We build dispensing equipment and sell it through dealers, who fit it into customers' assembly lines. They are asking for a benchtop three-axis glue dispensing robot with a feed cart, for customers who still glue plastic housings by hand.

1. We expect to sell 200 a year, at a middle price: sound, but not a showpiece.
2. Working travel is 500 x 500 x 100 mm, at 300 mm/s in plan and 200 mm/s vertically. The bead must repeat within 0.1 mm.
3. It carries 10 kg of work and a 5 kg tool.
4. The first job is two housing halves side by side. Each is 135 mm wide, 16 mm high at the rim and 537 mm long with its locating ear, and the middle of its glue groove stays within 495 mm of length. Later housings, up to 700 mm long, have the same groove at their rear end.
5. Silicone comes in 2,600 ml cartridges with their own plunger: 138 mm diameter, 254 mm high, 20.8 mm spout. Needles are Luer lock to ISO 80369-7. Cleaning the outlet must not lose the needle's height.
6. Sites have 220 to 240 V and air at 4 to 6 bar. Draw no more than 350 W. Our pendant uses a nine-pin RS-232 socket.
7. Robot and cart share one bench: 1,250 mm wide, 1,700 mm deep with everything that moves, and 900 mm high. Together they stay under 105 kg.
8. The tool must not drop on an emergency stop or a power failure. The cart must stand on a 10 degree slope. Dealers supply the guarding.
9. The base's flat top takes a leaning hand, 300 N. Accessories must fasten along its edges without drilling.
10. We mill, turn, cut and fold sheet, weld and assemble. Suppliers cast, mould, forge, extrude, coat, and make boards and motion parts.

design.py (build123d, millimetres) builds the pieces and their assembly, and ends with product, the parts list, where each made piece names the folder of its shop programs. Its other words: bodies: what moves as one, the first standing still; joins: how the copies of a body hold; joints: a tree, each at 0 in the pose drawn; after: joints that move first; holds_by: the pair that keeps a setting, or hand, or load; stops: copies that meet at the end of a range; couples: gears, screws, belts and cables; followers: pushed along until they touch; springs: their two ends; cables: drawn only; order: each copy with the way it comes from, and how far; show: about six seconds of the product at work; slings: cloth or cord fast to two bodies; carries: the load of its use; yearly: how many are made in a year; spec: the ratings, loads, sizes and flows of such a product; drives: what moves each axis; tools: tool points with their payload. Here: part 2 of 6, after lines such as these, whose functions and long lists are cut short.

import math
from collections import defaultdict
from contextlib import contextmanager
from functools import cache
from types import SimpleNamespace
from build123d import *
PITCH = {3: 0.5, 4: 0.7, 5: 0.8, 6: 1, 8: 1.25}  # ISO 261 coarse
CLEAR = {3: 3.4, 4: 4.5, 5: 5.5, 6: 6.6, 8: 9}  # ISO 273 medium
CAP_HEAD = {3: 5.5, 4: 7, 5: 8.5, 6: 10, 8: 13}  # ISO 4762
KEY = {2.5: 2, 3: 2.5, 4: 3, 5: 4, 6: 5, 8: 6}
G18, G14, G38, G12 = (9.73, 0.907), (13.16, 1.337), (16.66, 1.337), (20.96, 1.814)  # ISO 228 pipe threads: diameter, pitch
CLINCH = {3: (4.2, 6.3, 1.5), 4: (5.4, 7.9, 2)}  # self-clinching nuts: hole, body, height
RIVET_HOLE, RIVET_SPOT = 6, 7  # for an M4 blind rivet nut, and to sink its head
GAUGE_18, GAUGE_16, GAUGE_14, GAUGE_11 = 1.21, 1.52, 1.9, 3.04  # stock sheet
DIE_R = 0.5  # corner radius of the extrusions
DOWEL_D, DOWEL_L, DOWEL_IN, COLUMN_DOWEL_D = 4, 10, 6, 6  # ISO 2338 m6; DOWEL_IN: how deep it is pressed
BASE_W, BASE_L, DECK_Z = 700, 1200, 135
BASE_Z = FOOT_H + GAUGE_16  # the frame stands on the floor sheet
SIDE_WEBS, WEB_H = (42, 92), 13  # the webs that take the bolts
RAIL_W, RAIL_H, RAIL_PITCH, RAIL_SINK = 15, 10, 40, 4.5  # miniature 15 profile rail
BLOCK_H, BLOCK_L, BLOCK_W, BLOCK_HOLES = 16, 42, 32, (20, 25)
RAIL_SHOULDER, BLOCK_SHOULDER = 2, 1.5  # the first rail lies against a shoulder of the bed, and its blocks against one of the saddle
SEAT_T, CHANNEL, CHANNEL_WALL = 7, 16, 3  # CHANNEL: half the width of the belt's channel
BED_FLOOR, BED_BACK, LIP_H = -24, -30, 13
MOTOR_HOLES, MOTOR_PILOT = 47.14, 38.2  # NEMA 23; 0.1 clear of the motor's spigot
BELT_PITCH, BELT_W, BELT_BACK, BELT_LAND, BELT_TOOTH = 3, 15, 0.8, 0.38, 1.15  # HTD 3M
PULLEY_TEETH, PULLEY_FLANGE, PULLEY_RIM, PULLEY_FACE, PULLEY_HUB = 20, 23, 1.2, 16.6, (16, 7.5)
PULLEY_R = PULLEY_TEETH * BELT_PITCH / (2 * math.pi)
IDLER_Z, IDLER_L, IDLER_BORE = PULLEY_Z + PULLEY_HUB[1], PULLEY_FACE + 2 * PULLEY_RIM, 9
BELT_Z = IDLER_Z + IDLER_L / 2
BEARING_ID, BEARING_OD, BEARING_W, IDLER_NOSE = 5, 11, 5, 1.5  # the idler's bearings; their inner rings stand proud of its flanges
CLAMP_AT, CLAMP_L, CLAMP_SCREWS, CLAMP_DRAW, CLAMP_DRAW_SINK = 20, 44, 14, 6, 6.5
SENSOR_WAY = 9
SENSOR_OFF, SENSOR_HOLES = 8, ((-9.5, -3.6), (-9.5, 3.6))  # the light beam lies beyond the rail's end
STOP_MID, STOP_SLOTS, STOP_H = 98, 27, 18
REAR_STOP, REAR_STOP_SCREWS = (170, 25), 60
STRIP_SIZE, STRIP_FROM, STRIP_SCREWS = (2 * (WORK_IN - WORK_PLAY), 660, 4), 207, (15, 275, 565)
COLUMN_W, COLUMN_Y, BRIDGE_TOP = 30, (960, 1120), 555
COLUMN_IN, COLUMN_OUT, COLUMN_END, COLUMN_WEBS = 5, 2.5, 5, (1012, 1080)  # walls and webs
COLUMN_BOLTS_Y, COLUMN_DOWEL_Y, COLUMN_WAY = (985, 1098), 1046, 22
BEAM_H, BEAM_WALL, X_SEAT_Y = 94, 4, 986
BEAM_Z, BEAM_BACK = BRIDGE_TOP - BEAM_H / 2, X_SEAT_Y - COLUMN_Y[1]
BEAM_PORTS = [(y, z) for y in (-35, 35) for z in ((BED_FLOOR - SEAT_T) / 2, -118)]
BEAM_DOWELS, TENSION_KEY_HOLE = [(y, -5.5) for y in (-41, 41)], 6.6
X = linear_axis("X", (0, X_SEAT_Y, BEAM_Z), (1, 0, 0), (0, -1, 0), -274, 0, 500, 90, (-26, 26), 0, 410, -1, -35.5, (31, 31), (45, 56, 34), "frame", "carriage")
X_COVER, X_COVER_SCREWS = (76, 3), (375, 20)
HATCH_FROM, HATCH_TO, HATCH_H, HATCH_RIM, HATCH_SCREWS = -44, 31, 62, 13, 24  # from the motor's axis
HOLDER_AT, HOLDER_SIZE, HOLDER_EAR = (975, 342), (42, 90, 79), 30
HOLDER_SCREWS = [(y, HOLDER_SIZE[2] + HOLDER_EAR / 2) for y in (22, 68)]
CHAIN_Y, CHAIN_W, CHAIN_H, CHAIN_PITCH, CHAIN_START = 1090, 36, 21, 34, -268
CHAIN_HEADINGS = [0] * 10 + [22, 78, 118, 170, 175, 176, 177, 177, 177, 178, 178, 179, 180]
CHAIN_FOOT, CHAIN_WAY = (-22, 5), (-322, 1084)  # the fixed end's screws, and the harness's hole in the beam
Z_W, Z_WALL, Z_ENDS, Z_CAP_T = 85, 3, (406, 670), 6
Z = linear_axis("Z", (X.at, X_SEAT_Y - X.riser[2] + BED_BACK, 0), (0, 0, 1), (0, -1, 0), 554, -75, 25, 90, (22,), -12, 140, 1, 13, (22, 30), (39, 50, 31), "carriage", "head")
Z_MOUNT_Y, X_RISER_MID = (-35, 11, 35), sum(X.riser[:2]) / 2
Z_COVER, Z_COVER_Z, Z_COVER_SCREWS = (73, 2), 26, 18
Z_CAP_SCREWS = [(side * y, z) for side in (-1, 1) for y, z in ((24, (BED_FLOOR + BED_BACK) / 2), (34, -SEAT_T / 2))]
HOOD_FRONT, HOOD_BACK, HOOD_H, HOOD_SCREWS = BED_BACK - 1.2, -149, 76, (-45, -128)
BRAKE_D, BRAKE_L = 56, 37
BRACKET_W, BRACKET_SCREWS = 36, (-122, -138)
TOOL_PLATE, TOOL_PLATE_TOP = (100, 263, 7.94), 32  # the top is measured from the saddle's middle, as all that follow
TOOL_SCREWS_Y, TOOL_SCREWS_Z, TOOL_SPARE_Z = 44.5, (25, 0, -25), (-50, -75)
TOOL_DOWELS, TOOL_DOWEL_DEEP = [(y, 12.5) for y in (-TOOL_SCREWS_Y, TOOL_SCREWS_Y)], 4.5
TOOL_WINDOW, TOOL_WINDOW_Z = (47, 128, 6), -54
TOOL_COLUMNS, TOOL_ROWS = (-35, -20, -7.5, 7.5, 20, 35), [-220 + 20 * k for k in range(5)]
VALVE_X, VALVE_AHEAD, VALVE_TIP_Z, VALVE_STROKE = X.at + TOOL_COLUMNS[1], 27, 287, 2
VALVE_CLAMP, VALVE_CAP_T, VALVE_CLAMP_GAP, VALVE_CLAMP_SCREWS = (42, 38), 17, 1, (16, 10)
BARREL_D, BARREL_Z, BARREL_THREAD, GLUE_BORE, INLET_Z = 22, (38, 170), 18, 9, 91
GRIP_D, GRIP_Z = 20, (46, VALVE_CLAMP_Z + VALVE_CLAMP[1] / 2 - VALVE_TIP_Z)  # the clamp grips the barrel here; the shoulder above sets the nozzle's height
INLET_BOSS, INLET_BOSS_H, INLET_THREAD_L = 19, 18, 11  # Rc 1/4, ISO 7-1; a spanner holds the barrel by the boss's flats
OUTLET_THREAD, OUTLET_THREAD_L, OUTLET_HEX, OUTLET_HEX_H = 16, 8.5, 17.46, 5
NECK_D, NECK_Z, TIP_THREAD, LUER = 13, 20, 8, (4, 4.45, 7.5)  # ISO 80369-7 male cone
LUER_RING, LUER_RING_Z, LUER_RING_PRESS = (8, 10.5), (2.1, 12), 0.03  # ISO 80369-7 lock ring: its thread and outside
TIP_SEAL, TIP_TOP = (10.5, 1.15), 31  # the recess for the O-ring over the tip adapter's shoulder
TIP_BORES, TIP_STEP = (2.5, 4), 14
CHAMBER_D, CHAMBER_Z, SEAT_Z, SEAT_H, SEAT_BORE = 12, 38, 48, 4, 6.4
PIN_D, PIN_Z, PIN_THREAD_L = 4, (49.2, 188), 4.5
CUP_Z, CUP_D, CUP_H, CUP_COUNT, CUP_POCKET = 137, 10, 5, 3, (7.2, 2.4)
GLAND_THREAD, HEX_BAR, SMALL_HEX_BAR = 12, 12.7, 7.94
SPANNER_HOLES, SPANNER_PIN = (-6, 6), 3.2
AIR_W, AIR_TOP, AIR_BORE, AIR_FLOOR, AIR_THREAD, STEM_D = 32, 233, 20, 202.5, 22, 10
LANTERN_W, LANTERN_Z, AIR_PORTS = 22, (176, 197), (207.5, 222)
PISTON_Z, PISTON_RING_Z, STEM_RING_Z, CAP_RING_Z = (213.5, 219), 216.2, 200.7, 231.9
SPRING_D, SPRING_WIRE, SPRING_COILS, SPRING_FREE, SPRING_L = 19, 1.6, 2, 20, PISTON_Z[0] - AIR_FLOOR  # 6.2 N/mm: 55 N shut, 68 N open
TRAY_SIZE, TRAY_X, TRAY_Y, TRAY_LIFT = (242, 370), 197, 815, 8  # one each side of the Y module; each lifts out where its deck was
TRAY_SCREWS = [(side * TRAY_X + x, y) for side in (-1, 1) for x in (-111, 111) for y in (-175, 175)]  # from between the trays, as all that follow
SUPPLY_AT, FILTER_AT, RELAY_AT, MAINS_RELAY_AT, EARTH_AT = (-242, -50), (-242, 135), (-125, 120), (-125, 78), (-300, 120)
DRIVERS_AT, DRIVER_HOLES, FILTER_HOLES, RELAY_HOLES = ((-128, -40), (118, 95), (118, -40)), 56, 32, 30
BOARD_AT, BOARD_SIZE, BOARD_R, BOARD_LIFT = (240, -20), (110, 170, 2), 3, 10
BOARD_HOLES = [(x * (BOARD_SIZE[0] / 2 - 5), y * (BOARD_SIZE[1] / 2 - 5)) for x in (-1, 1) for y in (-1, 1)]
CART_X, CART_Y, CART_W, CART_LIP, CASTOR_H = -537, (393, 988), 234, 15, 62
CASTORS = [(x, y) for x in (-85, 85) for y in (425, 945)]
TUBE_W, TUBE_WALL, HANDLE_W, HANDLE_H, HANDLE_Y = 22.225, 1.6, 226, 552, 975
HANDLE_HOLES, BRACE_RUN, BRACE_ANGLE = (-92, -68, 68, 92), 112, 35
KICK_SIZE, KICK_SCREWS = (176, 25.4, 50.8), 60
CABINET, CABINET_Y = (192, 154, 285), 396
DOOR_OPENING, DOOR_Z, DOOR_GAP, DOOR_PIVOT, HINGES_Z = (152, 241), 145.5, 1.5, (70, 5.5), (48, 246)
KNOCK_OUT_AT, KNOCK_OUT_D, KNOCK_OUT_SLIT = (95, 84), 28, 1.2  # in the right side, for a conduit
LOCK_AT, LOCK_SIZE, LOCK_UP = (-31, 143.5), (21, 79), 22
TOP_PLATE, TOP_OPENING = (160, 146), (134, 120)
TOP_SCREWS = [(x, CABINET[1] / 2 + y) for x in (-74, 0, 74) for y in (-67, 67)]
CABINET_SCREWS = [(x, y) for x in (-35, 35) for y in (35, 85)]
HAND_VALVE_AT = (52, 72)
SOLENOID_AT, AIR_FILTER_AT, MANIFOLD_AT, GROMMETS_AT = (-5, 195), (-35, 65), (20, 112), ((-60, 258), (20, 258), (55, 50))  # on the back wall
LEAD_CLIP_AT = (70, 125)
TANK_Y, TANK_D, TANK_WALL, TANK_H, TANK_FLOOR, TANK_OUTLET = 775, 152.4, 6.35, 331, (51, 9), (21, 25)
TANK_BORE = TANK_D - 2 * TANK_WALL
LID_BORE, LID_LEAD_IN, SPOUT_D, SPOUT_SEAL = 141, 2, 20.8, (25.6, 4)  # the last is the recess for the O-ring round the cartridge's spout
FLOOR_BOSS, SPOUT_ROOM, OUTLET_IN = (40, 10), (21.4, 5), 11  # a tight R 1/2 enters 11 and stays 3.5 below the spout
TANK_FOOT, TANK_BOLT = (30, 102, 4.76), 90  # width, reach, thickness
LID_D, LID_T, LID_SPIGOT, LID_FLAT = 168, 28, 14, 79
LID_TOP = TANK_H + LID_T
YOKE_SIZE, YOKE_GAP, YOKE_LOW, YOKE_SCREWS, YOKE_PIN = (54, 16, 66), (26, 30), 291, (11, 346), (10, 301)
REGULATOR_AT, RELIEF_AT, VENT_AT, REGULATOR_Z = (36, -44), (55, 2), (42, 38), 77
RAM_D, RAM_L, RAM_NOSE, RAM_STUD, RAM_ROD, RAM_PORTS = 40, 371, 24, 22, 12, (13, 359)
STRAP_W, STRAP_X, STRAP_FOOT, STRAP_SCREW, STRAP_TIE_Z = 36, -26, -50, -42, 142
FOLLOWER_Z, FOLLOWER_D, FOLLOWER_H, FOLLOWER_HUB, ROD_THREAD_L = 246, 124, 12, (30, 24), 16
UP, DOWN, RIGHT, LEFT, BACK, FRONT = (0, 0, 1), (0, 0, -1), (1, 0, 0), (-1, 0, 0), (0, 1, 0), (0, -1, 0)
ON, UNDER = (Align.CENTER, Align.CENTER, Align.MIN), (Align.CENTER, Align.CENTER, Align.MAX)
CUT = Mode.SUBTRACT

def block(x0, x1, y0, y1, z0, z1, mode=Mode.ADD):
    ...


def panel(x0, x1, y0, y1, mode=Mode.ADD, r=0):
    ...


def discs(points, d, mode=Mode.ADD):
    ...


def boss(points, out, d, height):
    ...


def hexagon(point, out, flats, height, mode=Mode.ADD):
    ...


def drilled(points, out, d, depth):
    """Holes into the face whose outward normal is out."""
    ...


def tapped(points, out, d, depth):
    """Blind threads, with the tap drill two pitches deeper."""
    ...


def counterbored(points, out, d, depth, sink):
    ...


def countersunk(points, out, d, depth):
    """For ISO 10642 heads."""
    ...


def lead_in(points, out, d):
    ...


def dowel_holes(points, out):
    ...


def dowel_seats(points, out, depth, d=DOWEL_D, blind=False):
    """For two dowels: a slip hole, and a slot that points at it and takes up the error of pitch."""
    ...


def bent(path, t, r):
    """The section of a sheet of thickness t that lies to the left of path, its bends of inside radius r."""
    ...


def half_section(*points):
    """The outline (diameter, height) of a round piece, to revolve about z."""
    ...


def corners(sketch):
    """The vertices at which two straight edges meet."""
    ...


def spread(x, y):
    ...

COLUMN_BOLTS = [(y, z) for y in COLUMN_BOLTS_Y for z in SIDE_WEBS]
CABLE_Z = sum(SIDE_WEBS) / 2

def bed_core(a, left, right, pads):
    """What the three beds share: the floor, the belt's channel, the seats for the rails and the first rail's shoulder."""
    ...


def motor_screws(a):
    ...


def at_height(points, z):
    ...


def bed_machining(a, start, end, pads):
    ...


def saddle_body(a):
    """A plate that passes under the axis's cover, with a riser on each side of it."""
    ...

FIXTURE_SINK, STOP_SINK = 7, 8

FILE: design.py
@cache
def make_rear_stop():
    with BuildPart() as stop:
        Box(*REAR_STOP, STOP_H, align=ON)
        counterbored([(x, 0, STOP_H) for x in (-REAR_STOP_SCREWS, REAR_STOP_SCREWS)], UP, 5, STOP_H, STOP_SINK)
    return stop.part


@cache
def make_centre_strip():
    w, length, t = STRIP_SIZE
    with BuildPart() as strip:
        block(-w / 2, w / 2, 0, length, 0, t)
        countersunk([(0, y, t) for y in STRIP_SCREWS], UP, 4, t)
    return strip.part


# ======== Bridge
COLUMN_FOOT, COLUMN_TOP = BASE_Z + GAUGE_11, BRIDGE_TOP - GAUGE_11  # a cap shuts each end
BEAM_SCREWS = [(X_SEAT_Y - z, BEAM_Z + y) for y, z in BEAM_PORTS]
CAP_SCREWS = [(COLUMN_W / 2, y) for y in COLUMN_WEBS]


def column_section():
    with BuildSketch() as section:
        panel(0, COLUMN_W, *COLUMN_Y, r=1.5)
        edges = [COLUMN_Y[0] + COLUMN_END, *[y + side * 1.5 for y in COLUMN_WEBS for side in (-1, 1)], COLUMN_Y[1] - COLUMN_END]
        for low, high in zip(edges[::2], edges[1::2]):
            panel(COLUMN_IN, COLUMN_W - COLUMN_OUT, low, high, CUT, 1)
        discs(CAP_SCREWS, 7)
    return section.sketch


def column_body():
    extrude(Plane.XY.offset(COLUMN_FOOT) * column_section(), amount=COLUMN_TOP - COLUMN_FOOT)
    for points, d in ((COLUMN_BOLTS, 8), (BEAM_SCREWS, 6)):  # the heads pass the outer wall and bear on the inner one
        counterbored([(COLUMN_W, y, z) for y, z in points], RIGHT, d, COLUMN_W, COLUMN_W - COLUMN_IN)
    dowel_seats([(0, COLUMN_DOWEL_Y, z) for z in SIDE_WEBS], LEFT, COLUMN_IN, COLUMN_DOWEL_D)
    dowel_seats([(0, X_SEAT_Y - z, BEAM_Z + y) for y, z in BEAM_DOWELS], LEFT, COLUMN_IN)
    drilled([(X_COVER_SCREWS[0] - BASE_W / 2, COLUMN_Y[0], BEAM_Z + side * X_COVER_SCREWS[1]) for side in (-1, 1)], FRONT, 3, COLUMN_END + 1.5)
    for z, out in ((COLUMN_FOOT, DOWN), (COLUMN_TOP, UP)):
        tapped(at_height(CAP_SCREWS, z), out, 3, 8)


@cache
def make_right_column():
    with BuildPart() as column:
        column_body()
        for d, depth in ((RIVET_HOLE, COLUMN_OUT), (RIVET_SPOT, RIVET_NUT_HT)):
            drilled([(COLUMN_W, HOLDER_AT[0] + y, HOLDER_AT[1] + z) for y, z in HOLDER_SCREWS], RIGHT, d, depth)
    return column.part


@cache
def make_left_column():
    with BuildPart() as column:
        column_body()
        drilled([(0, COLUMN_DOWEL_Y, z) for z in (CABLE_Z, BEAM_Z)], LEFT, COLUMN_WAY, COLUMN_IN)
        drilled([(0, X_SEAT_Y - BELT_Z, BEAM_Z + X.belt)], LEFT, TENSION_KEY_HOLE, COLUMN_W)  # a key reaches the X belt's tension screw through both walls
        mirror(about=Plane.YZ, mode=Mode.REPLACE)
    return column.part


@cache
def make_column_cap():
    mid = sum(COLUMN_Y) / 2
    with BuildPart() as cap:
        with BuildSketch():
            panel(0, COLUMN_W, COLUMN_Y[0] - mid, COLUMN_Y[1] - mid, r=1.5)
        extrude(amount=GAUGE_11)
        countersunk([(x, y - mid, GAUGE_11) for x, y in CAP_SCREWS], UP, 3, GAUGE_11)
    return cap.part


BEAM_IN = BEAM_H / 2 - BEAM_WALL
X_PADS = [(side * CHANNEL, side * (BEAM_IN - 1.5)) for side in (-1, 1)]
HATCH_HOLES = [(X.motor + x, y) for x in (HATCH_FROM - HATCH_RIM / 2, HATCH_TO + HATCH_RIM / 2) for y in (-HATCH_SCREWS, HATCH_SCREWS)]
CHAIN_SCREWS = [(CHAIN_START + CHAIN_FOOT[0], CHAIN_Y + y) for y in (-CHAIN_FOOT[1], CHAIN_FOOT[1])]
X_SENSOR_WAY = (X.sensor_x - 13, -9)


def beam_section():
    with BuildSketch() as section:
        add(bed_core(X, -BEAM_IN, BEAM_IN, X_PADS))
        panel(-BEAM_IN, BEAM_IN, BEAM_BACK, BEAM_BACK + 3)
        for side in (-1, 1):
            panel(side * BEAM_IN, side * BEAM_H / 2, BEAM_BACK, LIP_H)
        for y, z in BEAM_PORTS:
            half = (-BED_FLOOR - SEAT_T) / 2 if z > BED_BACK else 5.5
            panel(y - math.copysign(5.5, y), math.copysign(BEAM_IN, y), z - half, z + half)
        fillet(section.vertices(), DIE_R - 0.01)
        discs(BEAM_PORTS, 5, CUT)
    return section.sketch


@cache
def make_beam():
    with BuildPart() as beam:
        extrude(Plane.YZ * beam_section(), amount=BASE_W / 2, both=True)
        bed_machining(X, -BASE_W / 2, BASE_W / 2, X_PADS)
        for side in (-1, 1):
            drilled([(side * BASE_W / 2, y, z) for y, z in BEAM_PORTS], (side, 0, 0), 6, 17)
            dowel_holes([(side * BASE_W / 2, y, z) for y, z in BEAM_DOWELS], (side, 0, 0))
        with BuildSketch(Plane.XY.offset(BEAM_BACK)):
            panel(X.motor + HATCH_FROM, X.motor + HATCH_TO, -HATCH_H / 2, HATCH_H / 2, r=4)
            discs(HATCH_HOLES, 3)
        extrude(amount=3, mode=CUT)
        drilled([(*X_SENSOR_WAY, BED_FLOOR)], UP, SENSOR_WAY, BED_FLOOR - BED_BACK)
        drilled(at_height(motor_screws(X), 0), UP, 5.5, SEAT_T)  # the tap reaches the floor through these
        drilled([(x, BEAM_H / 2, X_SEAT_Y - y) for x, y in CHAIN_SCREWS], BACK, 4, BEAM_WALL)
        drilled([(CHAIN_WAY[0], BEAM_H / 2, X_SEAT_Y - CHAIN_WAY[1])], BACK, COLUMN_WAY, BEAM_WALL)
    return beam.part


@cache
def make_motor_hatch():
    with BuildPart() as hatch:
        with BuildSketch():
            panel(HATCH_FROM - HATCH_RIM, HATCH_TO + HATCH_RIM, -HATCH_H / 2 - 5, HATCH_H / 2 + 5, r=4)
            discs([(x - X.motor, y) for x, y in HATCH_HOLES], CLEAR[3], CUT)
            with GridLocations(9, 0, 6, 1):
                SlotOverall(44, 4, rotation=90, mode=CUT)
        extrude(amount=-GAUGE_16)
    return hatch.part


Z_MOUNT = [(side * X_RISER_MID, y) for side in (-1, 1) for y in Z_MOUNT_Y]
Z_DOWELS = [(side * X_RISER_MID, Z.belt) for side in (1, -1)]


@cache
def make_x_saddle():
    with BuildPart() as saddle:
        saddle_body(X)
        tapped([(-y, x, X.riser[2]) for x, y in Z_MOUNT], UP, 4, 11.5)
        dowel_holes([(-y, x, X.riser[2]) for x, y in Z_DOWELS], UP)
    return saddle.part


def cover_section(w, t):
    with BuildSketch() as section:
        panel(-w / 2, w / 2, 0, t)
        fillet(section.vertices().group_by(Axis.Y)[-1], t - 0.8)
        fillet(corners(section.sketch), DIE_R)
    return section.sketch


@cache
def make_x_cover():
    with BuildPart() as cover:
        extrude(Plane.YZ * cover_section(*X_COVER), amount=BASE_W / 2 + COLUMN_W, both=True)
        drilled(at_height(spread(*X_COVER_SCREWS), X_COVER[1]), UP, CLEAR[3], X_COVER[1])
    return cover.part


@cache
def make_pendant_holder():
    out, wide, high = HOLDER_SIZE
    t = GAUGE_16
    with BuildPart() as holder:
        extrude(bent([(out, wide), (0, wide), (0, 0), (out, 0)], t, t), amount=high)
        fillet(holder.edges().filter_by(Axis.Y).group_by(Axis.X)[-1], 4)
        block(0, t, 6, wide - 6, high, high + HOLDER_EAR)
        fillet(holder.edges().filter_by(Axis.X).group_by(Axis.Z)[-1], 12)
        block(0, t, 4, wide - 4, 0, 6, CUT)  # reliefs beside the shelf
        extrude(Plane.XZ.offset(-6) * bent([(0, 6), (0, 0), (out, 0), (out, high / 2)], t, t), amount=12 - wide)
        fillet(holder.edges().filter_by(Axis.X).filter_by_position(Axis.Z, high / 2 - 1, high / 2 + 1), 4)
        drilled([(0, y, z) for y, z in HOLDER_SCREWS], LEFT, CLEAR[4], t)
    return holder.part


# ======== Z axis and head
Z_IN = Z_W / 2 - Z_WALL
Z_PADS = [(Z.belt + CHANNEL, Z_IN - 1.5)]
Z_SENSOR_WAY = (Z_ENDS[1] - 14, 30)


def z_body_section():
    with BuildSketch() as section:
        add(bed_core(Z, -Z_IN, Z_IN, Z_PADS))
        for side in (-1, 1):
            panel(side * Z_IN, side * Z_W / 2, BED_BACK, LIP_H)
        fillet(section.vertices(), DIE_R - 0.01)
    return section.sketch


@cache
def make_z_body():
    with BuildPart() as body:
        extrude(Plane.YZ.offset(Z_ENDS[0]) * z_body_section(), amount=Z_ENDS[1] - Z_ENDS[0])
        bed_machining(Z, *Z_ENDS, Z_PADS)
        lead_in([(Z.motor, Z.belt, BED_BACK)], DOWN, MOTOR_PILOT)
        counterbored([(BEAM_Z + x, y, RAIL_SHOULDER) for x, y in Z_MOUNT], UP, 4, RAIL_SHOULDER - BED_BACK, RAIL_SHOULDER - BED_FLOOR)
        dowel_seats([(BEAM_Z + x, y, BED_BACK) for x, y in Z_DOWELS], DOWN, BED_FLOOR - BED_BACK)
        for x, out in zip(Z_ENDS, (LEFT, RIGHT)):
            tapped([(x, y, z) for y, z in Z_CAP_SCREWS], out, 3, 7)
        drilled([(*Z_SENSOR_WAY, 0)], UP, SENSOR_WAY, -BED_BACK)
    return body.part


Z_CAP_SINK = 3.2


def z_cap_body():
    """Lying flat: x across the body, y toward the front."""
    block(-Z_W / 2, Z_W / 2, BED_BACK, Z_COVER_Z, 0, Z_CAP_T)
    counterbored(at_height(Z_CAP_SCREWS, Z_CAP_T), UP, 3, Z_CAP_T, Z_CAP_SINK)
    tapped([(x, Z_COVER_Z, Z_CAP_T / 2) for x in (-Z_COVER_SCREWS, Z_COVER_SCREWS)], BACK, 3, 7)


@cache
def make_z_bottom_cap():
    with BuildPart() as cap:
        z_cap_body()
        drilled([(-Z.belt, BELT_Z, Z_CAP_T)], UP, TENSION_KEY_HOLE, Z_CAP_T)  # for the key of the tension screw
    return cap.part


HOOD_IN = Z_W / 2 - GAUGE_18


@cache
def make_z_top_plate():
    with BuildPart() as plate:
        with BuildSketch() as tail:
            panel(-HOOD_IN, HOOD_IN, HOOD_BACK + GAUGE_18 + 0.3, BED_BACK)
            fillet(tail.vertices().group_by(Axis.Y)[0], 2)
            discs([(0, y) for y in BRACKET_SCREWS], 4, CUT)
        extrude(amount=Z_CAP_T)
        z_cap_body()
        for side in (-1, 1):
            tapped([(side * HOOD_IN, y, Z_CAP_T / 2) for y in HOOD_SCREWS], (side, 0, 0), 3, 8)
    return plate.part


@cache
def make_motor_hood():
    t = GAUGE_18
    with BuildPart() as hood:
        extrude(Plane.XY.offset(Z_CAP_T) * bent([(-Z_W / 2, HOOD_FRONT), (-Z_W / 2, HOOD_BACK), (HOOD_IN - 0.3, HOOD_BACK)], t, t), amount=-HOOD_H)
        drilled([(-Z_W / 2, y, Z_CAP_T / 2) for y in HOOD_SCREWS], LEFT, CLEAR[3], t)
    return hood.part


@cache
def make_hood_side():  # the brake can't fold so deep a U, so this side stands apart
    with BuildPart() as side:
        block(HOOD_IN, Z_W / 2, HOOD_BACK, HOOD_FRONT, Z_CAP_T - HOOD_H, Z_CAP_T)
        drilled([(Z_W / 2, y, Z_CAP_T / 2) for y in HOOD_SCREWS], RIGHT, CLEAR[3], GAUGE_18)
    return side.part


@cache
def make_z_cover():
    with BuildPart() as cover:
        extrude(Plane.YZ.offset(Z_ENDS[0] - Z_CAP_T) * cover_section(*Z_COVER), amount=Z_ENDS[1] - Z_ENDS[0] + 2 * Z_CAP_T)
        drilled(at_height(Z_COVER_HOLES, Z_COVER[1]), UP, CLEAR[3], Z_COVER[1])
    return cover.part


Z_COVER_HOLES = [(x, y) for x in (Z_ENDS[0] - Z_CAP_T / 2, Z_ENDS[1] + Z_CAP_T / 2) for y in (-Z_COVER_SCREWS, Z_COVER_SCREWS)]
CHAIN_HANG = [(0, Z.origin[1] - CHAIN_Y + y) for y in (-CHAIN_FOOT[1], CHAIN_FOOT[1])]


@cache
def make_chain_bracket():
    with BuildPart() as bracket:
        with BuildSketch():
            panel(-BRACKET_W / 2, BRACKET_W / 2, Z.origin[1] - CHAIN_Y - CHAIN_W / 2, BRACKET_SCREWS[0] + 8, r=3)
            discs([(0, y) for y in BRACKET_SCREWS] + CHAIN_HANG, CLEAR[4], CUT)
        extrude(amount=GAUGE_11)
    return bracket.part


TOOL_SCREWS = [(y, z) for y in (-TOOL_SCREWS_Y, TOOL_SCREWS_Y) for z in TOOL_SCREWS_Z]
TOOL_SINK = 4.3


@cache
def make_z_saddle():
    with BuildPart() as saddle:
        saddle_body(Z)
        tapped([(z, y, Z.riser[2]) for y, z in TOOL_SCREWS], UP, 4, 10)
        dowel_holes([(z, y, Z.riser[2]) for y, z in TOOL_DOWELS], UP)
    return saddle.part


@cache
def make_tool_plate():
    w, h, t = TOOL_PLATE
    with BuildPart() as plate:
        with BuildSketch():
            panel(-w / 2, w / 2, TOOL_PLATE_TOP - h, TOOL_PLATE_TOP, r=2)
            with Locations((0, TOOL_WINDOW_Z)):
                RectangleRounded(*TOOL_WINDOW, mode=CUT)
            discs([(x, y) for x in TOOL_COLUMNS for y in TOOL_ROWS] + [(side * TOOL_SCREWS_Y, y) for side in (-1, 1) for y in TOOL_SPARE_Z], 4, CUT)
        extrude(amount=t)
        counterbored(at_height(TOOL_SCREWS, t), UP, 4, t, TOOL_SINK)
        dowel_seats(at_height(TOOL_DOWELS, 0), DOWN, TOOL_DOWEL_DEEP, blind=True)
    return plate.part


# ======== Valve. The clamp's two halves stand about the barrel's axis; the screws draw them together across a gap.
VALVE_CLAMP_GRIP = 9


@cache
def make_valve_clamp():
    w, h = VALVE_CLAMP
    with BuildPart() as clamp:
        block(-w / 2, w / 2, VALVE_CLAMP_GAP / 2, VALVE_AHEAD, -h / 2, h / 2)
        Cylinder(GRIP_D / 2, h, mode=CUT)
        counterbored([(0, 0, z) for z in (-VALVE_CLAMP_SCREWS[1], VALVE_CLAMP_SCREWS[1])], FRONT, 4, VALVE_AHEAD, VALVE_AHEAD - VALVE_CLAMP_GRIP)
        tapped([(x, VALVE_CLAMP_GAP / 2, z) for x, z in spread(*VALVE_CLAMP_SCREWS)], FRONT, 4, 9)
    return clamp.part


VALVE_CAP_SINK = 4.5


@cache
def make_valve_clamp_cap():
    w, h = VALVE_CLAMP
    with BuildPart() as cap:
        block(-w / 2, w / 2, -VALVE_CAP_T, -VALVE_CLAMP_GAP / 2, -h / 2, h / 2)
        Cylinder(GRIP_D / 2, h, mode=CUT)
        counterbored([(x, -VALVE_CAP_T, z) for x, z in spread(*VALVE_CLAMP_SCREWS)], FRONT, 4, VALVE_CAP_T, VALVE_CAP_SINK)
    return cap.part


def male_thread(d, tip, shoulder, relief=2, root=1.5):
    """Outline (diameter, height) of a threaded spigot from its tip to its shoulder, with chamfer and relief."""
    way = math.copysign(1, shoulder - tip)
    return [(d - root, tip), (d, tip + way * root / 2), (d, shoulder - way * relief), (d - root, shoulder - way * relief), (d - root, shoulder)]


def inlet_boss_outline():
    with BuildSketch() as outline:
        Circle(BARREL_D / 2)
        panel(0, INLET_BOSS, -BARREL_D / 2, BARREL_D / 2)
    return outline.sketch


@cache
def make_valve_barrel():
    low, high = BARREL_Z
    shoulder, top, relief, core = SEAT_Z + SEAT_H, LANTERN_Z[0], GRIP_D - 0.4, OUTLET_THREAD - 1
    with BuildPart() as barrel:
        revolve(half_section((GLUE_BORE, shoulder), (core, shoulder), (core, low + OUTLET_THREAD_L), (OUTLET_THREAD, low + OUTLET_THREAD_L), (OUTLET_THREAD, low),
                             (relief, low), (relief, GRIP_Z[0] - 0.4), (GRIP_D, GRIP_Z[0]), (GRIP_D, GRIP_Z[1]), (BARREL_D, GRIP_Z[1]),
                             (BARREL_D, high - 0.4), (BARREL_D - 0.8, high), *male_thread(BARREL_THREAD, top, high)[::-1],
                             (GLAND_THREAD, top), (GLAND_THREAD, top - 10), (GLAND_THREAD - 1, top - 10), (GLAND_THREAD - 1, top - 12), (CUP_D, top - 12),
                             (CUP_D, CUP_Z), (PIN_D + 0.5, CUP_Z), (PIN_D + 0.5, CUP_Z - 5), (GLUE_BORE, CUP_Z - 5)), Axis.Z)
        with BuildSketch(Plane.XY.offset(INLET_Z)):
            add(inlet_boss_outline())
            Circle(GLUE_BORE / 2, mode=CUT)
        extrude(amount=INLET_BOSS_H / 2, both=True)
        drilled([(INLET_BOSS, 0, INLET_Z)], RIGHT, G14[0], INLET_THREAD_L)
        drilled([(INLET_BOSS, 0, INLET_Z)], RIGHT, 11.5, INLET_BOSS - 2)
    return barrel.part


@cache
def make_outlet_cap():
    """Its hexagon lies under the clamp, so the seat is cleaned with the valve in place."""
    head, (recess, deep), over = BARREL_Z[0], TIP_SEAL, GRIP_D - 0.6  # the hexagon's corners are turned down, so that it meets the barrel and not the clamp
    with BuildPart() as cap:
        revolve(half_section((TIP_THREAD, NECK_Z + deep), (recess, NECK_Z + deep), (recess, NECK_Z), (NECK_D - 0.8, NECK_Z), (NECK_D, NECK_Z + 0.4), (NECK_D, head - OUTLET_HEX_H),
                             (over, head - OUTLET_HEX_H), (over, head), *male_thread(OUTLET_THREAD, SEAT_Z - 2.5, head)[::-1], (OUTLET_THREAD - 1.5, SEAT_Z),
                             (CHAMBER_D, SEAT_Z), (CHAMBER_D, CHAMBER_Z), (TIP_THREAD - 1, CHAMBER_Z), (TIP_THREAD - 1, TIP_TOP + 2), (TIP_THREAD, TIP_TOP + 2)), Axis.Z)
        hexagon((0, 0, 0), UP, OUTLET_HEX, SEAT_Z, Mode.INTERSECT)
    return cap.part


@cache
def make_tip_adapter():
    spigot, shoulder = LUER_RING[0] + LUER_RING_PRESS, LUER_RING_Z[1]  # the lock ring is pressed on
    with BuildPart() as tip:
        revolve(half_section((TIP_BORES[0], 0), (LUER[0], 0), (LUER[1], LUER[2]), (spigot - 0.6, LUER[2]), (spigot, LUER[2] + 0.3), (spigot, shoulder), (15, shoulder), (15, NECK_Z),
                             *male_thread(TIP_THREAD, TIP_TOP, NECK_Z)[::-1], (TIP_BORES[1], TIP_TOP), (TIP_BORES[1], TIP_STEP), (TIP_BORES[0], TIP_STEP)), Axis.Z)
        hexagon((0, 0, 0), UP, HEX_BAR, TIP_TOP, Mode.INTERSECT)
    return tip.part


@cache
def make_valve_seat():
    with BuildPart() as seat:
        revolve(half_section((SEAT_BORE + 1, 0), (OUTLET_THREAD - 1.1, 0), (OUTLET_THREAD - 1.1, SEAT_H), (SEAT_BORE, SEAT_H), (SEAT_BORE, 0.5)), Axis.Z)
    return seat.part

@cache
def make_pin_head():
    low = CHAMBER_Z + VALVE_STROKE + 0.5
    with BuildPart() as head:
        revolve(half_section((0, low), (6, low), (10, low + 2), (10, PIN_Z[0] - 2.5), (5, PIN_Z[0]), (0, PIN_Z[0])), Axis.Z)
        hexagon((0, 0, low), UP, SMALL_HEX_BAR, PIN_Z[0] - low, Mode.INTERSECT)  # a spanner holds it while the piston is screwed on
        tapped([(0, 0, PIN_Z[0])], UP, 3, PIN_THREAD_L + 0.8)
    return head.part


@cache
def make_valve_pin():
    low, high = PIN_Z
    with BuildPart() as pin:
        revolve(half_section((0, low - PIN_THREAD_L), *male_thread(3, low - PIN_THREAD_L, low, 1.1, 0.7), (PIN_D - 0.4, low), (PIN_D, low + 0.4), (PIN_D, high - 0.4),
                             (PIN_D - 0.4, high), *male_thread(3, high + PIN_THREAD_L, high, 1.1, 0.7)[::-1], (0, high + PIN_THREAD_L)), Axis.Z)
    return pin.part


@cache
def make_seal_cup():
    d, deep = CUP_POCKET
    with BuildPart() as cup:
        revolve(half_section((PIN_D + 0.1, 0), (CUP_D - 0.62, 0), (CUP_D - 0.02, 0.3), (CUP_D - 0.02, CUP_H), (d, CUP_H), (d, CUP_H - deep), (PIN_D + 0.1, CUP_H - deep)), Axis.Z)
    return cup.part


@cache
def make_packing_nut():
    low, head = CUP_Z + CUP_COUNT * CUP_H, LANTERN_Z[0] + 2
    with BuildPart() as nut:
        revolve(half_section((PIN_D + 0.2, low), (CUP_D - 0.8, low), (CUP_D - 0.2, low + 0.3), (CUP_D - 0.2, head - 9.5), *male_thread(GLAND_THREAD, head - 9.5, head),
                             (15, head), (15, head + 4), (PIN_D + 0.2, head + 4)), Axis.Z)
        hexagon((0, 0, low), UP, HEX_BAR, head + 4 - low, Mode.INTERSECT)
        for k in range(6):  # a tommy pin tightens the packing through the air body's window
            out = Vector(BACK).rotate(Axis.Z, 60 * k)
            drilled([out * HEX_BAR / 2 + Vector(0, 0, head + 2)], out, 2, 2.5)
    return nut.part


@cache
def make_air_body():
    with BuildPart() as body:
        block(-AIR_W / 2, AIR_W / 2, -AIR_W / 2, AIR_W / 2, BARREL_Z[1], AIR_TOP)
        chamfer(body.edges().filter_by(Axis.Z), 4)
        with BuildSketch(Plane.XZ):
            panel(-LANTERN_W / 2, LANTERN_W / 2, *LANTERN_Z, r=3.5)
        extrude(amount=AIR_W / 2, both=True, mode=CUT)
        for d, low in ((AIR_THREAD + 0.2, AIR_TOP - 2.2), (AIR_THREAD, AIR_TOP - 7.8), (AIR_THREAD - 1, AIR_PORTS[1] - 3.5), (AIR_BORE, AIR_FLOOR), (STEM_D, LANTERN_Z[1])):
            drilled([(0, 0, AIR_TOP)], UP, d, AIR_TOP - low)
        for d, z in ((AIR_BORE, AIR_PORTS[1] - 3.5), (STEM_D, AIR_FLOOR)):  # for the O-rings
            lead_in([(0, 0, z)], UP, d)
        drilled([(0, 0, BARREL_Z[1])], DOWN, BARREL_THREAD, LANTERN_Z[0] - BARREL_Z[1] + 2)
        drilled([(-AIR_W / 2, 0, z) for z in AIR_PORTS], LEFT, 5, (AIR_W - AIR_BORE) / 2 + 1)
    return body.part


def ring_groove(d, root, z, width):
    return [(d, z - width / 2), (root, z - width / 2), (root, z + width / 2), (d, z + width / 2)]


@cache
def make_piston():
    stem, rim, (low, high), collar = STEM_D - 0.06, AIR_BORE - 0.08, PISTON_Z, AIR_FLOOR + VALVE_STROKE
    with BuildPart() as piston:
        revolve(half_section((0, PIN_Z[1]), (stem - 1, PIN_Z[1]), (stem, PIN_Z[1] + 0.5), *ring_groove(stem, 7.5, STEM_RING_Z, 2), (stem, collar), (14, collar), (14, low),
                             (rim - 0.6, low), (rim, low + 0.3), *ring_groove(rim, 16.7, PISTON_RING_Z, 2.65), (rim, high), (0, high)), Axis.Z)
        tapped([(0, 0, PIN_Z[1])], DOWN, 3, PIN_THREAD_L + 0.8)
        drilled([(x, 0, high) for x in SPANNER_HOLES], UP, SPANNER_PIN, 2)
    return piston.part


@cache
def make_valve_spring():
    """It lifts the piston, and so shuts the valve when the air fails."""
    with BuildPart() as spring:
        Cylinder(SPRING_D / 2, SPRING_L, align=ON)
        Cylinder(SPRING_D / 2 - SPRING_WIRE, SPRING_L, align=ON, mode=CUT)
    return spring.part


@cache
def make_air_cap():
    with BuildPart() as cap:
        revolve(half_section((0, AIR_TOP - 6.2), (AIR_THREAD - 1.5, AIR_TOP - 6.2), (AIR_THREAD, AIR_TOP - 5.45), (AIR_THREAD, AIR_TOP - 2.15), (19.8, AIR_TOP - 2.15), (19.8, AIR_TOP),
                             (27, AIR_TOP), (27, AIR_TOP + 2.5), (26, AIR_TOP + 3), (0, AIR_TOP + 3)), Axis.Z)
        drilled([(x, 0, AIR_TOP + 3) for x in SPANNER_HOLES], UP, SPANNER_PIN, 4)
    return cap.part


# ======== Electrics
SUPPLY_SCREWS = [(SUPPLY_AT[0] + x, SUPPLY_AT[1] + y) for x, y in spread(25, 75)]
DRIVER_SCREWS = [(x, y + side * DRIVER_HOLES) for x, y in DRIVERS_AT for side in (-1, 1)]
FILTER_SCREWS = [(FILTER_AT[0] + side * FILTER_HOLES, FILTER_AT[1]) for side in (-1, 1)]
RELAY_SCREWS = [(x + side * RELAY_HOLES, y) for x, y in (RELAY_AT, MAINS_RELAY_AT) for side in (-1, 1)]
TRAY_NUTS = DRIVER_SCREWS + FILTER_SCREWS + RELAY_SCREWS + [EARTH_AT]
BOARD_POSTS = [(BOARD_AT[0] + x, BOARD_AT[1] + y) for x, y in BOARD_HOLES]


def on_side(points, side):
    return [p for p in points if p[0] * side > 0]


def tray_body(side):
    with BuildSketch() as outline:
        with Locations((side * TRAY_X, 0)):
            RectangleRounded(*TRAY_SIZE, 5)
        discs(on_side(TRAY_SCREWS, side), CLEAR[4], CUT)
        discs(on_side(TRAY_NUTS, side), CLINCH[4][0], CUT)
    extrude(outline.sketch, amount=GAUGE_11)


@cache
def make_power_tray():
    with BuildPart() as tray:
        tray_body(-1)
        drilled(at_height(SUPPLY_SCREWS, 0), DOWN, CLEAR[4], GAUGE_11)
    return tray.part


@cache
def make_control_tray():
    with BuildPart() as tray:
        tray_body(1)
        drilled(at_height(BOARD_POSTS, 0), DOWN, 3, GAUGE_11)
    return tray.part


@cache
def make_controller_board():
    with BuildPart() as board:
        with BuildSketch():
            RectangleRounded(*BOARD_SIZE[:2], BOARD_R)
            discs(BOARD_HOLES, 3.2, CUT)
        extrude(amount=BOARD_SIZE[2])
    return board.part


# ======== Feed cart
KICK_HOLES = [(x, HANDLE_Y) for x in (-KICK_SCREWS, KICK_SCREWS)]
TANK_BOLTS = [(x, TANK_Y) for x in (-TANK_BOLT, TANK_BOLT)]
POST_X = (HANDLE_W - TUBE_W) / 2


@cache
def make_platform():
    t, w = GAUGE_11, CART_W / 2
    with BuildPart() as platform:
        extrude(Plane.XZ.offset(-CART_Y[0]) * bent([(w, -CART_LIP), (w, 0), (-w, 0), (-w, -CART_LIP)], t, t), amount=CART_Y[0] - CART_Y[1])
        fillet(platform.edges().filter_by(Axis.X).group_by(Axis.Z)[0], 5)
        for points, d in ((CASTORS, 8), (KICK_HOLES, 4), (TANK_BOLTS, 6), ([(x, CABINET_Y + y) for x, y in CABINET_SCREWS], 5)):
            drilled(at_height(points, 0), UP, CLEAR[d], t)
    return platform.part


def tube_section(w=TUBE_W, h=TUBE_W, wall=TUBE_WALL):
    with BuildSketch() as section:
        RectangleRounded(w, h, wall + 0.85)
        RectangleRounded(w - 2 * wall, h - 2 * wall, 0.85, mode=CUT)
    return section.sketch


@cache
def make_handle_post():
    with BuildPart() as post:
        extrude(tube_section(), amount=HANDLE_H)
        split(bisect_by=Plane((0, 0, HANDLE_H - TUBE_W / 2), z_dir=(1, 0, -1)))
    return post.part


@cache
def make_handle_bar():
    with BuildPart() as bar:
        extrude(tube_section(), amount=HANDLE_W / 2, both=True)
        for side in (-1, 1):
            split(bisect_by=Plane((0, 0, side * POST_X), z_dir=(1, 0, -side)))
        drilled([(-3, TUBE_W / 2, z) for z in HANDLE_HOLES], BACK, 3.4, TUBE_W)
    return bar.part


BRACE_L = BRACE_RUN / math.cos(math.radians(BRACE_ANGLE))


@cache
def make_handle_brace():
    s, c = math.sin(math.radians(BRACE_ANGLE)), math.cos(math.radians(BRACE_ANGLE))
    with BuildPart() as brace:
        extrude(Plane.XY.offset(-TUBE_W) * tube_section(), amount=BRACE_L + 2 * TUBE_W)
        split(bisect_by=Plane((0, 0, 0), z_dir=(c, 0, s)))
        split(bisect_by=Plane((0, 0, BRACE_L), z_dir=(s, 0, -c)))
    return brace.part


KICK_WALL = 2.1


@cache
def make_kick_rail():
    with BuildPart() as rail:
        extrude(Plane.YZ * tube_section(*KICK_SIZE[1:], KICK_WALL), amount=KICK_SIZE[0] / 2, both=True)
        drilled([(x, 0, -KICK_SIZE[2] / 2) for x in (-KICK_SCREWS, KICK_SCREWS)], DOWN, RIVET_HOLE, KICK_WALL)
    return rail.part


@cache
def make_cabinet_wrap():
    w, d, h = CABINET
    t = GAUGE_16
    with BuildPart() as wrap:
        extrude(bent([(-w / 2, d), (-w / 2, 0), (w / 2, 0), (w / 2, d)], t, t), amount=h)
        with Locations((0, 0, DOOR_Z)):
            Box(DOOR_OPENING[0], 2 * t, DOOR_OPENING[1], mode=CUT)
        with BuildSketch(Plane.YZ.offset(w / 2)):
            for start in (100, 280):  # two tabs hold it
                SlotArc(Edge.make_circle(KNOCK_OUT_D / 2, start_angle=start, end_angle=start + 160).moved(Pos(KNOCK_OUT_AT)), KNOCK_OUT_SLIT)
        extrude(amount=-t, mode=CUT)
    return wrap.part


SOLENOID_STUDS = [(SOLENOID_AT[0] + x, SOLENOID_AT[1] - 9) for x in (-8, 8)]
AIR_FILTER_STUDS = [(AIR_FILTER_AT[0] + x, AIR_FILTER_AT[1] + 30) for x in (-27, 27)]
MANIFOLD_STUDS = [(MANIFOLD_AT[0] + x, MANIFOLD_AT[1]) for x in (-28, 28)]
LEAD_CLIP_STUD = (LEAD_CLIP_AT[0] - 10, LEAD_CLIP_AT[1])
AIR_INLET = (AIR_FILTER_AT[0], AIR_FILTER_AT[1] + 12)
GROMMET_D = 25


@cache
def make_cabinet_back():
    w, d, h = CABINET
    t = GAUGE_16
    with BuildPart() as back:
        extrude(Plane.YZ * bent([(t, 0), (d, 0), (d, h), (t, h)], t, t), amount=w / 2 - t, both=True)
        for side in (-1, 1):
            block(side * (w / 2 - 22), side * w / 2, 0, 42, 0, t, CUT)  # round the castors' nuts
            block(side * (w / 2 - 2 * t), side * w / 2, 0, 2 * t, h - t, h, CUT)
        with BuildSketch(Plane.XY.offset(h)):
            with Locations((0, d / 2)):
                RectangleRounded(*TOP_OPENING, 5)
            discs(TOP_SCREWS, CLINCH[3][0])
        extrude(amount=-t, mode=CUT)
        drilled(at_height(CABINET_SCREWS, t), UP, CLEAR[5], t)
        drilled([(x, d, z) for x, z in SOLENOID_STUDS + AIR_FILTER_STUDS + MANIFOLD_STUDS], BACK, 3, t)  # flush studs are pressed in
        drilled([(LEAD_CLIP_STUD[0], d, LEAD_CLIP_STUD[1])], BACK, 4, t)
        drilled([(AIR_INLET[0], d, AIR_INLET[1])], BACK, 14, t)
        drilled([(x, d, z) for x, z in GROMMETS_AT], BACK, GROMMET_D, t)
    return back.part


LOCK_AXIS = (LOCK_AT[0], LOCK_AT[1] + LOCK_UP)


@cache
def make_cabinet_door():
    with BuildPart() as door:
        with BuildSketch(Plane.XZ):
            with Locations((0, DOOR_Z)):
                RectangleRounded(DOOR_OPENING[0] - 2 * DOOR_GAP, DOOR_OPENING[1] - 2 * DOOR_GAP, 1)
            discs([LOCK_AXIS], 16.2, CUT)
            discs([(LOCK_AT[0], LOCK_AT[1] - LOCK_UP)], 8.2, CUT)
        extrude(amount=-GAUGE_16)
    return door.part


@cache
def make_door_stop():
    with BuildPart() as stop:
        with BuildSketch(Plane.XZ):
            RectangleRounded(22, 60, 2)
        extrude(amount=-GAUGE_16)
    return stop.part


@cache
def make_cabinet_top():
    with BuildPart() as top:
        with BuildSketch():
            with Locations((0, CABINET[1] / 2)):
                RectangleRounded(*TOP_PLATE, 2)
            discs(TOP_SCREWS, CLEAR[3], CUT)
            discs([HAND_VALVE_AT], 14.2, CUT)
        extrude(amount=GAUGE_16)
    return top.part


@cache
def make_tank_shell():
    land = TANK_H - LID_SPIGOT - 4  # bored smooth for the lid's O-ring
    with BuildPart() as shell:
        revolve(half_section((TANK_BORE, 0), (TANK_D, 0), (TANK_D, TANK_H), (LID_BORE + LID_LEAD_IN, TANK_H), (LID_BORE, TANK_H - LID_LEAD_IN), (LID_BORE, land), (TANK_BORE, land - 2)), Axis.Z)
        drilled([(0, TANK_D / 2, TANK_OUTLET[0])], BACK, TANK_OUTLET[1], 2 * TANK_WALL)
    return shell.part


@cache
def make_tank_floor():
    d, t, (recess, deep), (hub, below), (room, spout) = TANK_BORE - 0.1, TANK_FLOOR[1], SPOUT_SEAL, FLOOR_BOSS, SPOUT_ROOM
    with BuildPart() as floor:
        revolve(half_section((G12[0], -below), (hub, -below), (hub, 0), (d - 4, 0), (d, 2), (d, t), (recess + 1, t), (recess, t - 0.5), (recess, t - deep),
                             (room, t - deep), (room, t - spout), (G12[0], t - spout)), Axis.Z)  # Rp 1/2, ISO 7-1; the bevel takes the weld
    return floor.part


@cache
def make_tank_foot():
    w, reach, t = TANK_FOOT
    with BuildPart() as foot:
        with BuildSketch():
            panel(TANK_D / 2 - 10, reach, -w / 2, w / 2, r=6)
            Circle(TANK_D / 2, mode=CUT)
            discs([(TANK_BOLT, 0)], CLEAR[6], CUT)
        extrude(amount=t)
    return foot.part


YOKE_MID = LID_FLAT + YOKE_SIZE[1] / 2
LUG_W, LUG_SHELF = YOKE_GAP[0] - 1, YOKE_LOW - 0.5


@cache
def make_tank_lug():
    w, out = LUG_W, LID_FLAT + YOKE_SIZE[1]
    with BuildPart() as lug:
        block(-w / 2, w / 2, -out, -TANK_BORE / 2, LUG_SHELF, YOKE_LOW + YOKE_GAP[1] - 6)
        block(-22, 22, -out, -TANK_BORE / 2, LUG_SHELF - 3, LUG_SHELF)  # the yoke rests on this shelf while it is pinned
        Cylinder(TANK_D / 2, TANK_H, align=ON, mode=CUT)
        drilled([(w / 2, -YOKE_MID, YOKE_PIN[1])], RIGHT, YOKE_PIN[0] + 0.2, w)  # drilled after welding, by a jig that sits in the lid's place
    return lug.part


LID_RING_Z, ROD_RING_Z, ROD_GROOVE = TANK_H - LID_SPIGOT / 2, TANK_H - LID_SPIGOT + 5, (15.3, 2.65)


@cache
def make_tank_lid():
    low, spigot, rod = TANK_H - LID_SPIGOT, LID_BORE - 0.3, RAM_ROD + 0.3
    with BuildPart() as lid:
        revolve(half_section((rod, low), (spigot - 2, low), (spigot, low + 2), *ring_groove(spigot, LID_BORE - 6.3, LID_RING_Z, 5), (spigot, TANK_H), (LID_D - 1, TANK_H),
                             (LID_D, TANK_H + 0.5), (LID_D, LID_TOP - 1), (LID_D - 2, LID_TOP), (RAM_NOSE, LID_TOP), (RAM_NOSE, LID_TOP - 17), (RAM_NOSE - 1.5, LID_TOP - 17),
                             (RAM_NOSE - 1.5, LID_TOP - 20), (rod, LID_TOP - 20), *ring_groove(rod, ROD_GROOVE[0], ROD_RING_Z, ROD_GROOVE[1])[::-1]), Axis.Z)
        for side in (-1, 1):
            block(-LID_D / 2, LID_D / 2, side * LID_FLAT, side * LID_D, TANK_H, LID_TOP, CUT)
            tapped([(x, side * LID_FLAT, YOKE_SCREWS[1]) for x in (-YOKE_SCREWS[0], YOKE_SCREWS[0])], (0, side, 0), 8, 15)
        drilled(at_height([REGULATOR_AT, RELIEF_AT, VENT_AT], LID_TOP), UP, G14[0], 12)  # Rp 1/4
        drilled(at_height([REGULATOR_AT, RELIEF_AT, VENT_AT], LID_TOP), UP, 11.8, LID_TOP - low)
        tapped([(STRAP_SCREW, 0, LID_TOP)], UP, 5, 10)
    return lid.part


YOKE_SINK = 8.5


@cache
def make_lid_yoke():
    w, t, h = YOKE_SIZE
    with BuildPart() as yoke:
        with BuildSketch(Plane.XZ.offset(LID_FLAT)):
            panel(-w / 2, w / 2, YOKE_LOW, YOKE_LOW + h, r=2)
            panel(-YOKE_GAP[0] / 2, YOKE_GAP[0] / 2, YOKE_LOW - 5, YOKE_LOW + YOKE_GAP[1], CUT, 3.5)
        extrude(amount=t)
        counterbored([(x, -LID_FLAT - t, YOKE_SCREWS[1]) for x in (-YOKE_SCREWS[0], YOKE_SCREWS[0])], FRONT, 8, t, YOKE_SINK)
        drilled([(w / 2, -YOKE_MID, YOKE_PIN[1])], RIGHT, YOKE_PIN[0] + 0.2, w)
    return yoke.part


CLIP_AT = YOKE_SIZE[0] + 0.4


@cache
def make_yoke_pin():
    d, tip = YOKE_PIN[0], YOKE_SIZE[0] + 4
    with BuildPart() as pin:
        revolve(half_section((0, -3), (13, -3), (14, -2.5), (14, 0), (d, 0), *ring_groove(d, 7, CLIP_AT + 0.5, 1), (d, tip - 1), (d - 2, tip), (0, tip)), Axis.Z)  # DIN 6799 size 7
    return pin.part


@cache
def make_follower():
    """A plain plate with no seal: it pushes the cartridge's own plunger, and lifts off it freely."""
    d, (hub, top) = FOLLOWER_D, FOLLOWER_HUB
    end = top - ROD_THREAD_L - 1
    with BuildPart() as follower:
        revolve(half_section((0, 0), (d - 6, 0), (d, 3), (d, FOLLOWER_H), (hub, FOLLOWER_H), (hub, top), (10, top), (10, end), (8.8, end), (8.8, end - 2), (0, end - 2)), Axis.Z)
    return follower.part


@cache
def make_ram_strap():
    t = GAUGE_14
    with BuildPart() as strap:
        extrude(Plane.XZ * bent([(STRAP_FOOT, 0), (STRAP_X + t, 0), (STRAP_X + t, RAM_L), (STRAP_W / 2, RAM_L)], t, t), amount=STRAP_W / 2, both=True)
        drilled([(0, 0, RAM_L + t)], UP, RAM_STUD + 0.5, t)
        drilled([(STRAP_SCREW, 0, t)], UP, CLEAR[5], t)
    return strap.part


# ======== Bought: screws and other standard parts
@cache
def make_screw(standard, d, length):
    with BuildPart() as screw:
        if standard == "ISO4762":
            head, top, key = [(CAP_HEAD[d], 0), (CAP_HEAD[d], 0.9 * d), (0.89 * CAP_HEAD[d], d)], d, KEY[d]
        elif standard == "ISO7380":
            head, top, key = [(1.9 * d, 0), (1.9 * d, 0.08 * d), (1.72 * d, 0.22 * d), (0.78 * d, 0.55 * d)], 0.55 * d, KEY[d] - (0.5 if d < 5 else 1)
        elif standard == "ISO10642":
            head, top, key = [(2.24 * d, 0)], 0, KEY[d] - 0.5
        else:
            head, top, key = [], 0, d / 2
        tip = 0.6 * PITCH[d]
        revolve(half_section((0, -length), (d - 2 * tip, -length), (d, tip - length), (d, -0.62 * d if standard == "ISO10642" else 0), *head, (0, top)), Axis.Z)
        hexagon((0, 0, top), DOWN, key, 0.45 * d, CUT)
    return screw.part


@cache
def make_nut(d, flats, height):
    with BuildPart() as nut:
        c = 0.08 * flats
        revolve(half_section((d, 0), (flats, 0), (1.16 * flats, c / 2), (1.16 * flats, height - c / 2), (flats, height), (d, height)), Axis.Z)
        hexagon((0, 0, 0), UP, flats, height, Mode.INTERSECT)
    return nut.part


@cache
def make_lock_nut(d):
    flats, height, whole = {3: (5.5, 2.4, 4), 4: (7, 3.2, 5), 5: (8, 4.7, 6.2), 6: (10, 5.2, 7), 8: (13, 6.8, 9.2)}[d]
    with BuildPart() as nut:
        add(make_nut(d, flats, height))
        revolve(half_section((d, height), (0.94 * flats, height), (0.8 * flats, whole), (d, whole)), Axis.Z)
    return nut.part


@cache
def make_clinch_nut(d):
    shank, body, height = CLINCH[d]
    with BuildPart() as nut:
        revolve(half_section((d, -0.9), (shank, -0.9), (shank, 0), (body, 0), (body, height), (d, height)), Axis.Z)
    return nut.part


@cache
def make_stud(d, length):
    with BuildPart() as stud:
        Cylinder(d / 2, length, align=ON)
        chamfer(stud.edges().sort_by(Axis.Z)[-1], 0.12 * d)
    return stud.part


@cache
def make_ring(bore, outside, height):
    with BuildPart() as ring:
        Cylinder(outside / 2, height, align=ON)
        Cylinder(bore / 2, height, align=ON, mode=CUT)
    return ring.part


def make_inner_ring(bore, outside, width):
    return make_ring(bore, round(bore + 0.32 * (outside - bore), 1), width)


def make_outer_ring(bore, outside, width):
    """With its balls and shields."""
    return make_ring(round(bore + 0.32 * (outside - bore), 1) + 0.1, outside, width)


@cache
def make_dowel(d, length):
    with BuildPart() as dowel:
        Cylinder(d / 2, length, align=ON)
        chamfer(dowel.edges().filter_by(GeomType.CIRCLE), 0.1 * d)
    return dowel.part


@cache
def make_o_ring(bore, cord):
    with BuildPart() as ring:
        Torus((bore + cord) / 2, cord / 2)
    return ring.part


@cache
def make_e_clip():
    with BuildPart() as clip:
        with BuildSketch():
            Circle(7)
            Circle(3.5, mode=CUT)
            panel(-2.9, 2.9, 0, 8, CUT)
        extrude(amount=0.9)
    return clip.part


# ======== Bought: guides, belts and sensors
def rail_section(play):
    w, n, h = RAIL_W / 2 + play, 6.3 + play, RAIL_H
    half = [(w, -play), (w, 0.45 * h), (n, 0.58 * h), (n, 0.68 * h), (w, 0.8 * h), (w, 0.95 * h + play), (w - 0.05 * h, h + play)]
    with BuildSketch(Plane.YZ) as section:
        Polygon(*half, *[(-y, z) for y, z in half[::-1]], align=None)
    return section.sketch


def make_rail(a):
    with BuildPart() as rail:
        extrude(rail_section(0), amount=a.rail_l / 2, both=True)
        for d, depth in ((3.5, RAIL_H), (6, RAIL_SINK)):
            drilled([(x, 0, RAIL_H) for x in a.rail_holes], UP, d, depth)
    return rail.part


BLOCK_TAPS = spread(BLOCK_HOLES[0] / 2, BLOCK_HOLES[1] / 2)


@cache
def make_guide_block():
    with BuildPart() as carriage:
        block(-13.35, 13.35, -BLOCK_W / 2, BLOCK_W / 2, 4, BLOCK_H)
        block(-BLOCK_L / 2, BLOCK_L / 2, -15.5, 15.5, 4, BLOCK_H - 0.6)  # end caps with their wipers
        extrude(rail_section(0.15), amount=BLOCK_L / 2, both=True, mode=CUT)
        drilled(at_height(BLOCK_TAPS, BLOCK_H), UP, 3, 4)
    return carriage.part


def toothed_wheel(low):
    tips = PULLEY_R - BELT_LAND
    with BuildSketch(Plane.XY.offset(low + PULLEY_RIM)) as teeth:
        Circle(tips)
        with PolarLocations(tips + 0.22, PULLEY_TEETH):
            SlotCenterToCenter(1, 2, mode=CUT)
    extrude(teeth.sketch, amount=PULLEY_FACE)
    boss([(0, 0, low), (0, 0, low + PULLEY_RIM + PULLEY_FACE)], UP, PULLEY_FLANGE, PULLEY_RIM)


@cache
def make_pulley():
    hub, hub_l = PULLEY_HUB
    with BuildPart() as pulley:
        toothed_wheel(hub_l)
        boss([(0, 0, 0)], UP, hub, hub_l)
        drilled([(0, 0, 0)], DOWN, 8, hub_l + IDLER_L)
        for out in (RIGHT, BACK):
            drilled([Vector(out) * hub / 2 + Vector(0, 0, hub_l / 2)], out, 4, hub / 2)
    return pulley.part


@cache
def make_idler():
    with BuildPart() as idler:
        toothed_wheel(0)
        drilled([(0, 0, 0)], DOWN, IDLER_BORE, IDLER_L)
        for z, out in ((0, DOWN), (IDLER_L, UP)):
            drilled([(0, 0, z)], out, BEARING_OD, BEARING_W)
    return idler.part


def first_tooth(a):
    """From the idler's axis along the clamped run."""
    return a.at + CLAMP_AT - a.idler + BELT_PITCH / 2


def make_belt(a):
    """An open length that is threaded through the fork; its ends meet in the clamp, seven teeth each. Drawn as a loop"""
    span, r = a.motor - a.idler, PULLEY_R

    def point(s, h):  # s along the pitch line, h outside it
        s %= a.teeth * BELT_PITCH
        if s < span:
            return s, r + h
        if s < span + math.pi * r:
            return span + (r + h) * math.sin((s - span) / r), (r + h) * math.cos((s - span) / r)
        if s < 2 * span + math.pi * r:
            return 2 * span + math.pi * r - s, -r - h
        return (r + h) * math.sin((s - 2 * span) / r), (r + h) * math.cos((s - 2 * span) / r)

    land = -BELT_LAND
    tooth = ((-0.9, land), (-0.4, land - BELT_TOOTH), (0.4, land - BELT_TOOTH), (0.9, land))
    teeth = [point(first_tooth(a) + k * BELT_PITCH + u, h) for k in range(a.teeth) for u, h in tooth]
    with BuildSketch() as back:
        with Locations((span / 2, 0)):
            SlotCenterToCenter(span, 2 * (r + BELT_BACK))
    with BuildPart() as belt:
        extrude(Face(back.wire(), [Wire.make_polygon(teeth)]), amount=BELT_W, dir=UP)
    return belt.part


@cache
def make_brake():
    with BuildPart() as brake:
        revolve(half_section((0, -BRAKE_L), (BRAKE_D - 2, -BRAKE_L), (BRAKE_D, 1 - BRAKE_L), *ring_groove(BRAKE_D, BRAKE_D - 3, -8.5, 1), (BRAKE_D, 0), (0, 0)), Axis.Z)
    return brake.part


@cache
def make_buffer(d, length):
    with BuildPart() as buffer:
        revolve(half_section((0, -6), (3, -6), (3, 0), (d, 0), (d, length - 0.6), (d - 1.2, length), (0, length)), Axis.Z)
    return buffer.part


@cache
def make_home_sensor():
    with BuildPart() as sensor:
        block(-3.5, 3.5, -6.7, 6.7, 0, 12)
        block(-3.5, 3.5, -2.5, 2.5, 5, 12, CUT)
        block(-13.5, -3.5, -6.7, 6.7, 0, 2)
        drilled(at_height(SENSOR_HOLES, 2), UP, 3.2, 2)
    return sensor.part


CHAIN_PIVOTS = [Vector(CHAIN_START, 0, BRIDGE_TOP + CHAIN_H / 2)]
for heading in CHAIN_HEADINGS:
    CHAIN_PIVOTS.append(CHAIN_PIVOTS[-1] + Vector(CHAIN_PITCH, 0, 0).rotate(Axis.Y, -heading))
Z_TOP = Z_ENDS[1] + Z_CAP_T


def chain_link(inset):
    half, h = CHAIN_W / 2 - inset, CHAIN_H
    with BuildPart() as link:
        with BuildSketch(Plane.XZ):
            with Locations((CHAIN_PITCH / 2, 0)):
                SlotCenterToCenter(CHAIN_PITCH, h - inset / 10)
        extrude(amount=half, both=True)
        block(-h, CHAIN_PITCH + h, 2.5 - half, half - 2.5, -h, h, CUT)
        for side in (-1, 1):
            block(11, CHAIN_PITCH - 11, 1 - half, half - 1, side * (h / 2 - 0.2), side * (h / 2 - 2.2))
            if not inset:
                drilled([(x, side * half, 0) for x in (0, CHAIN_PITCH)], (0, side, 0), 7, 1)
    return link.part
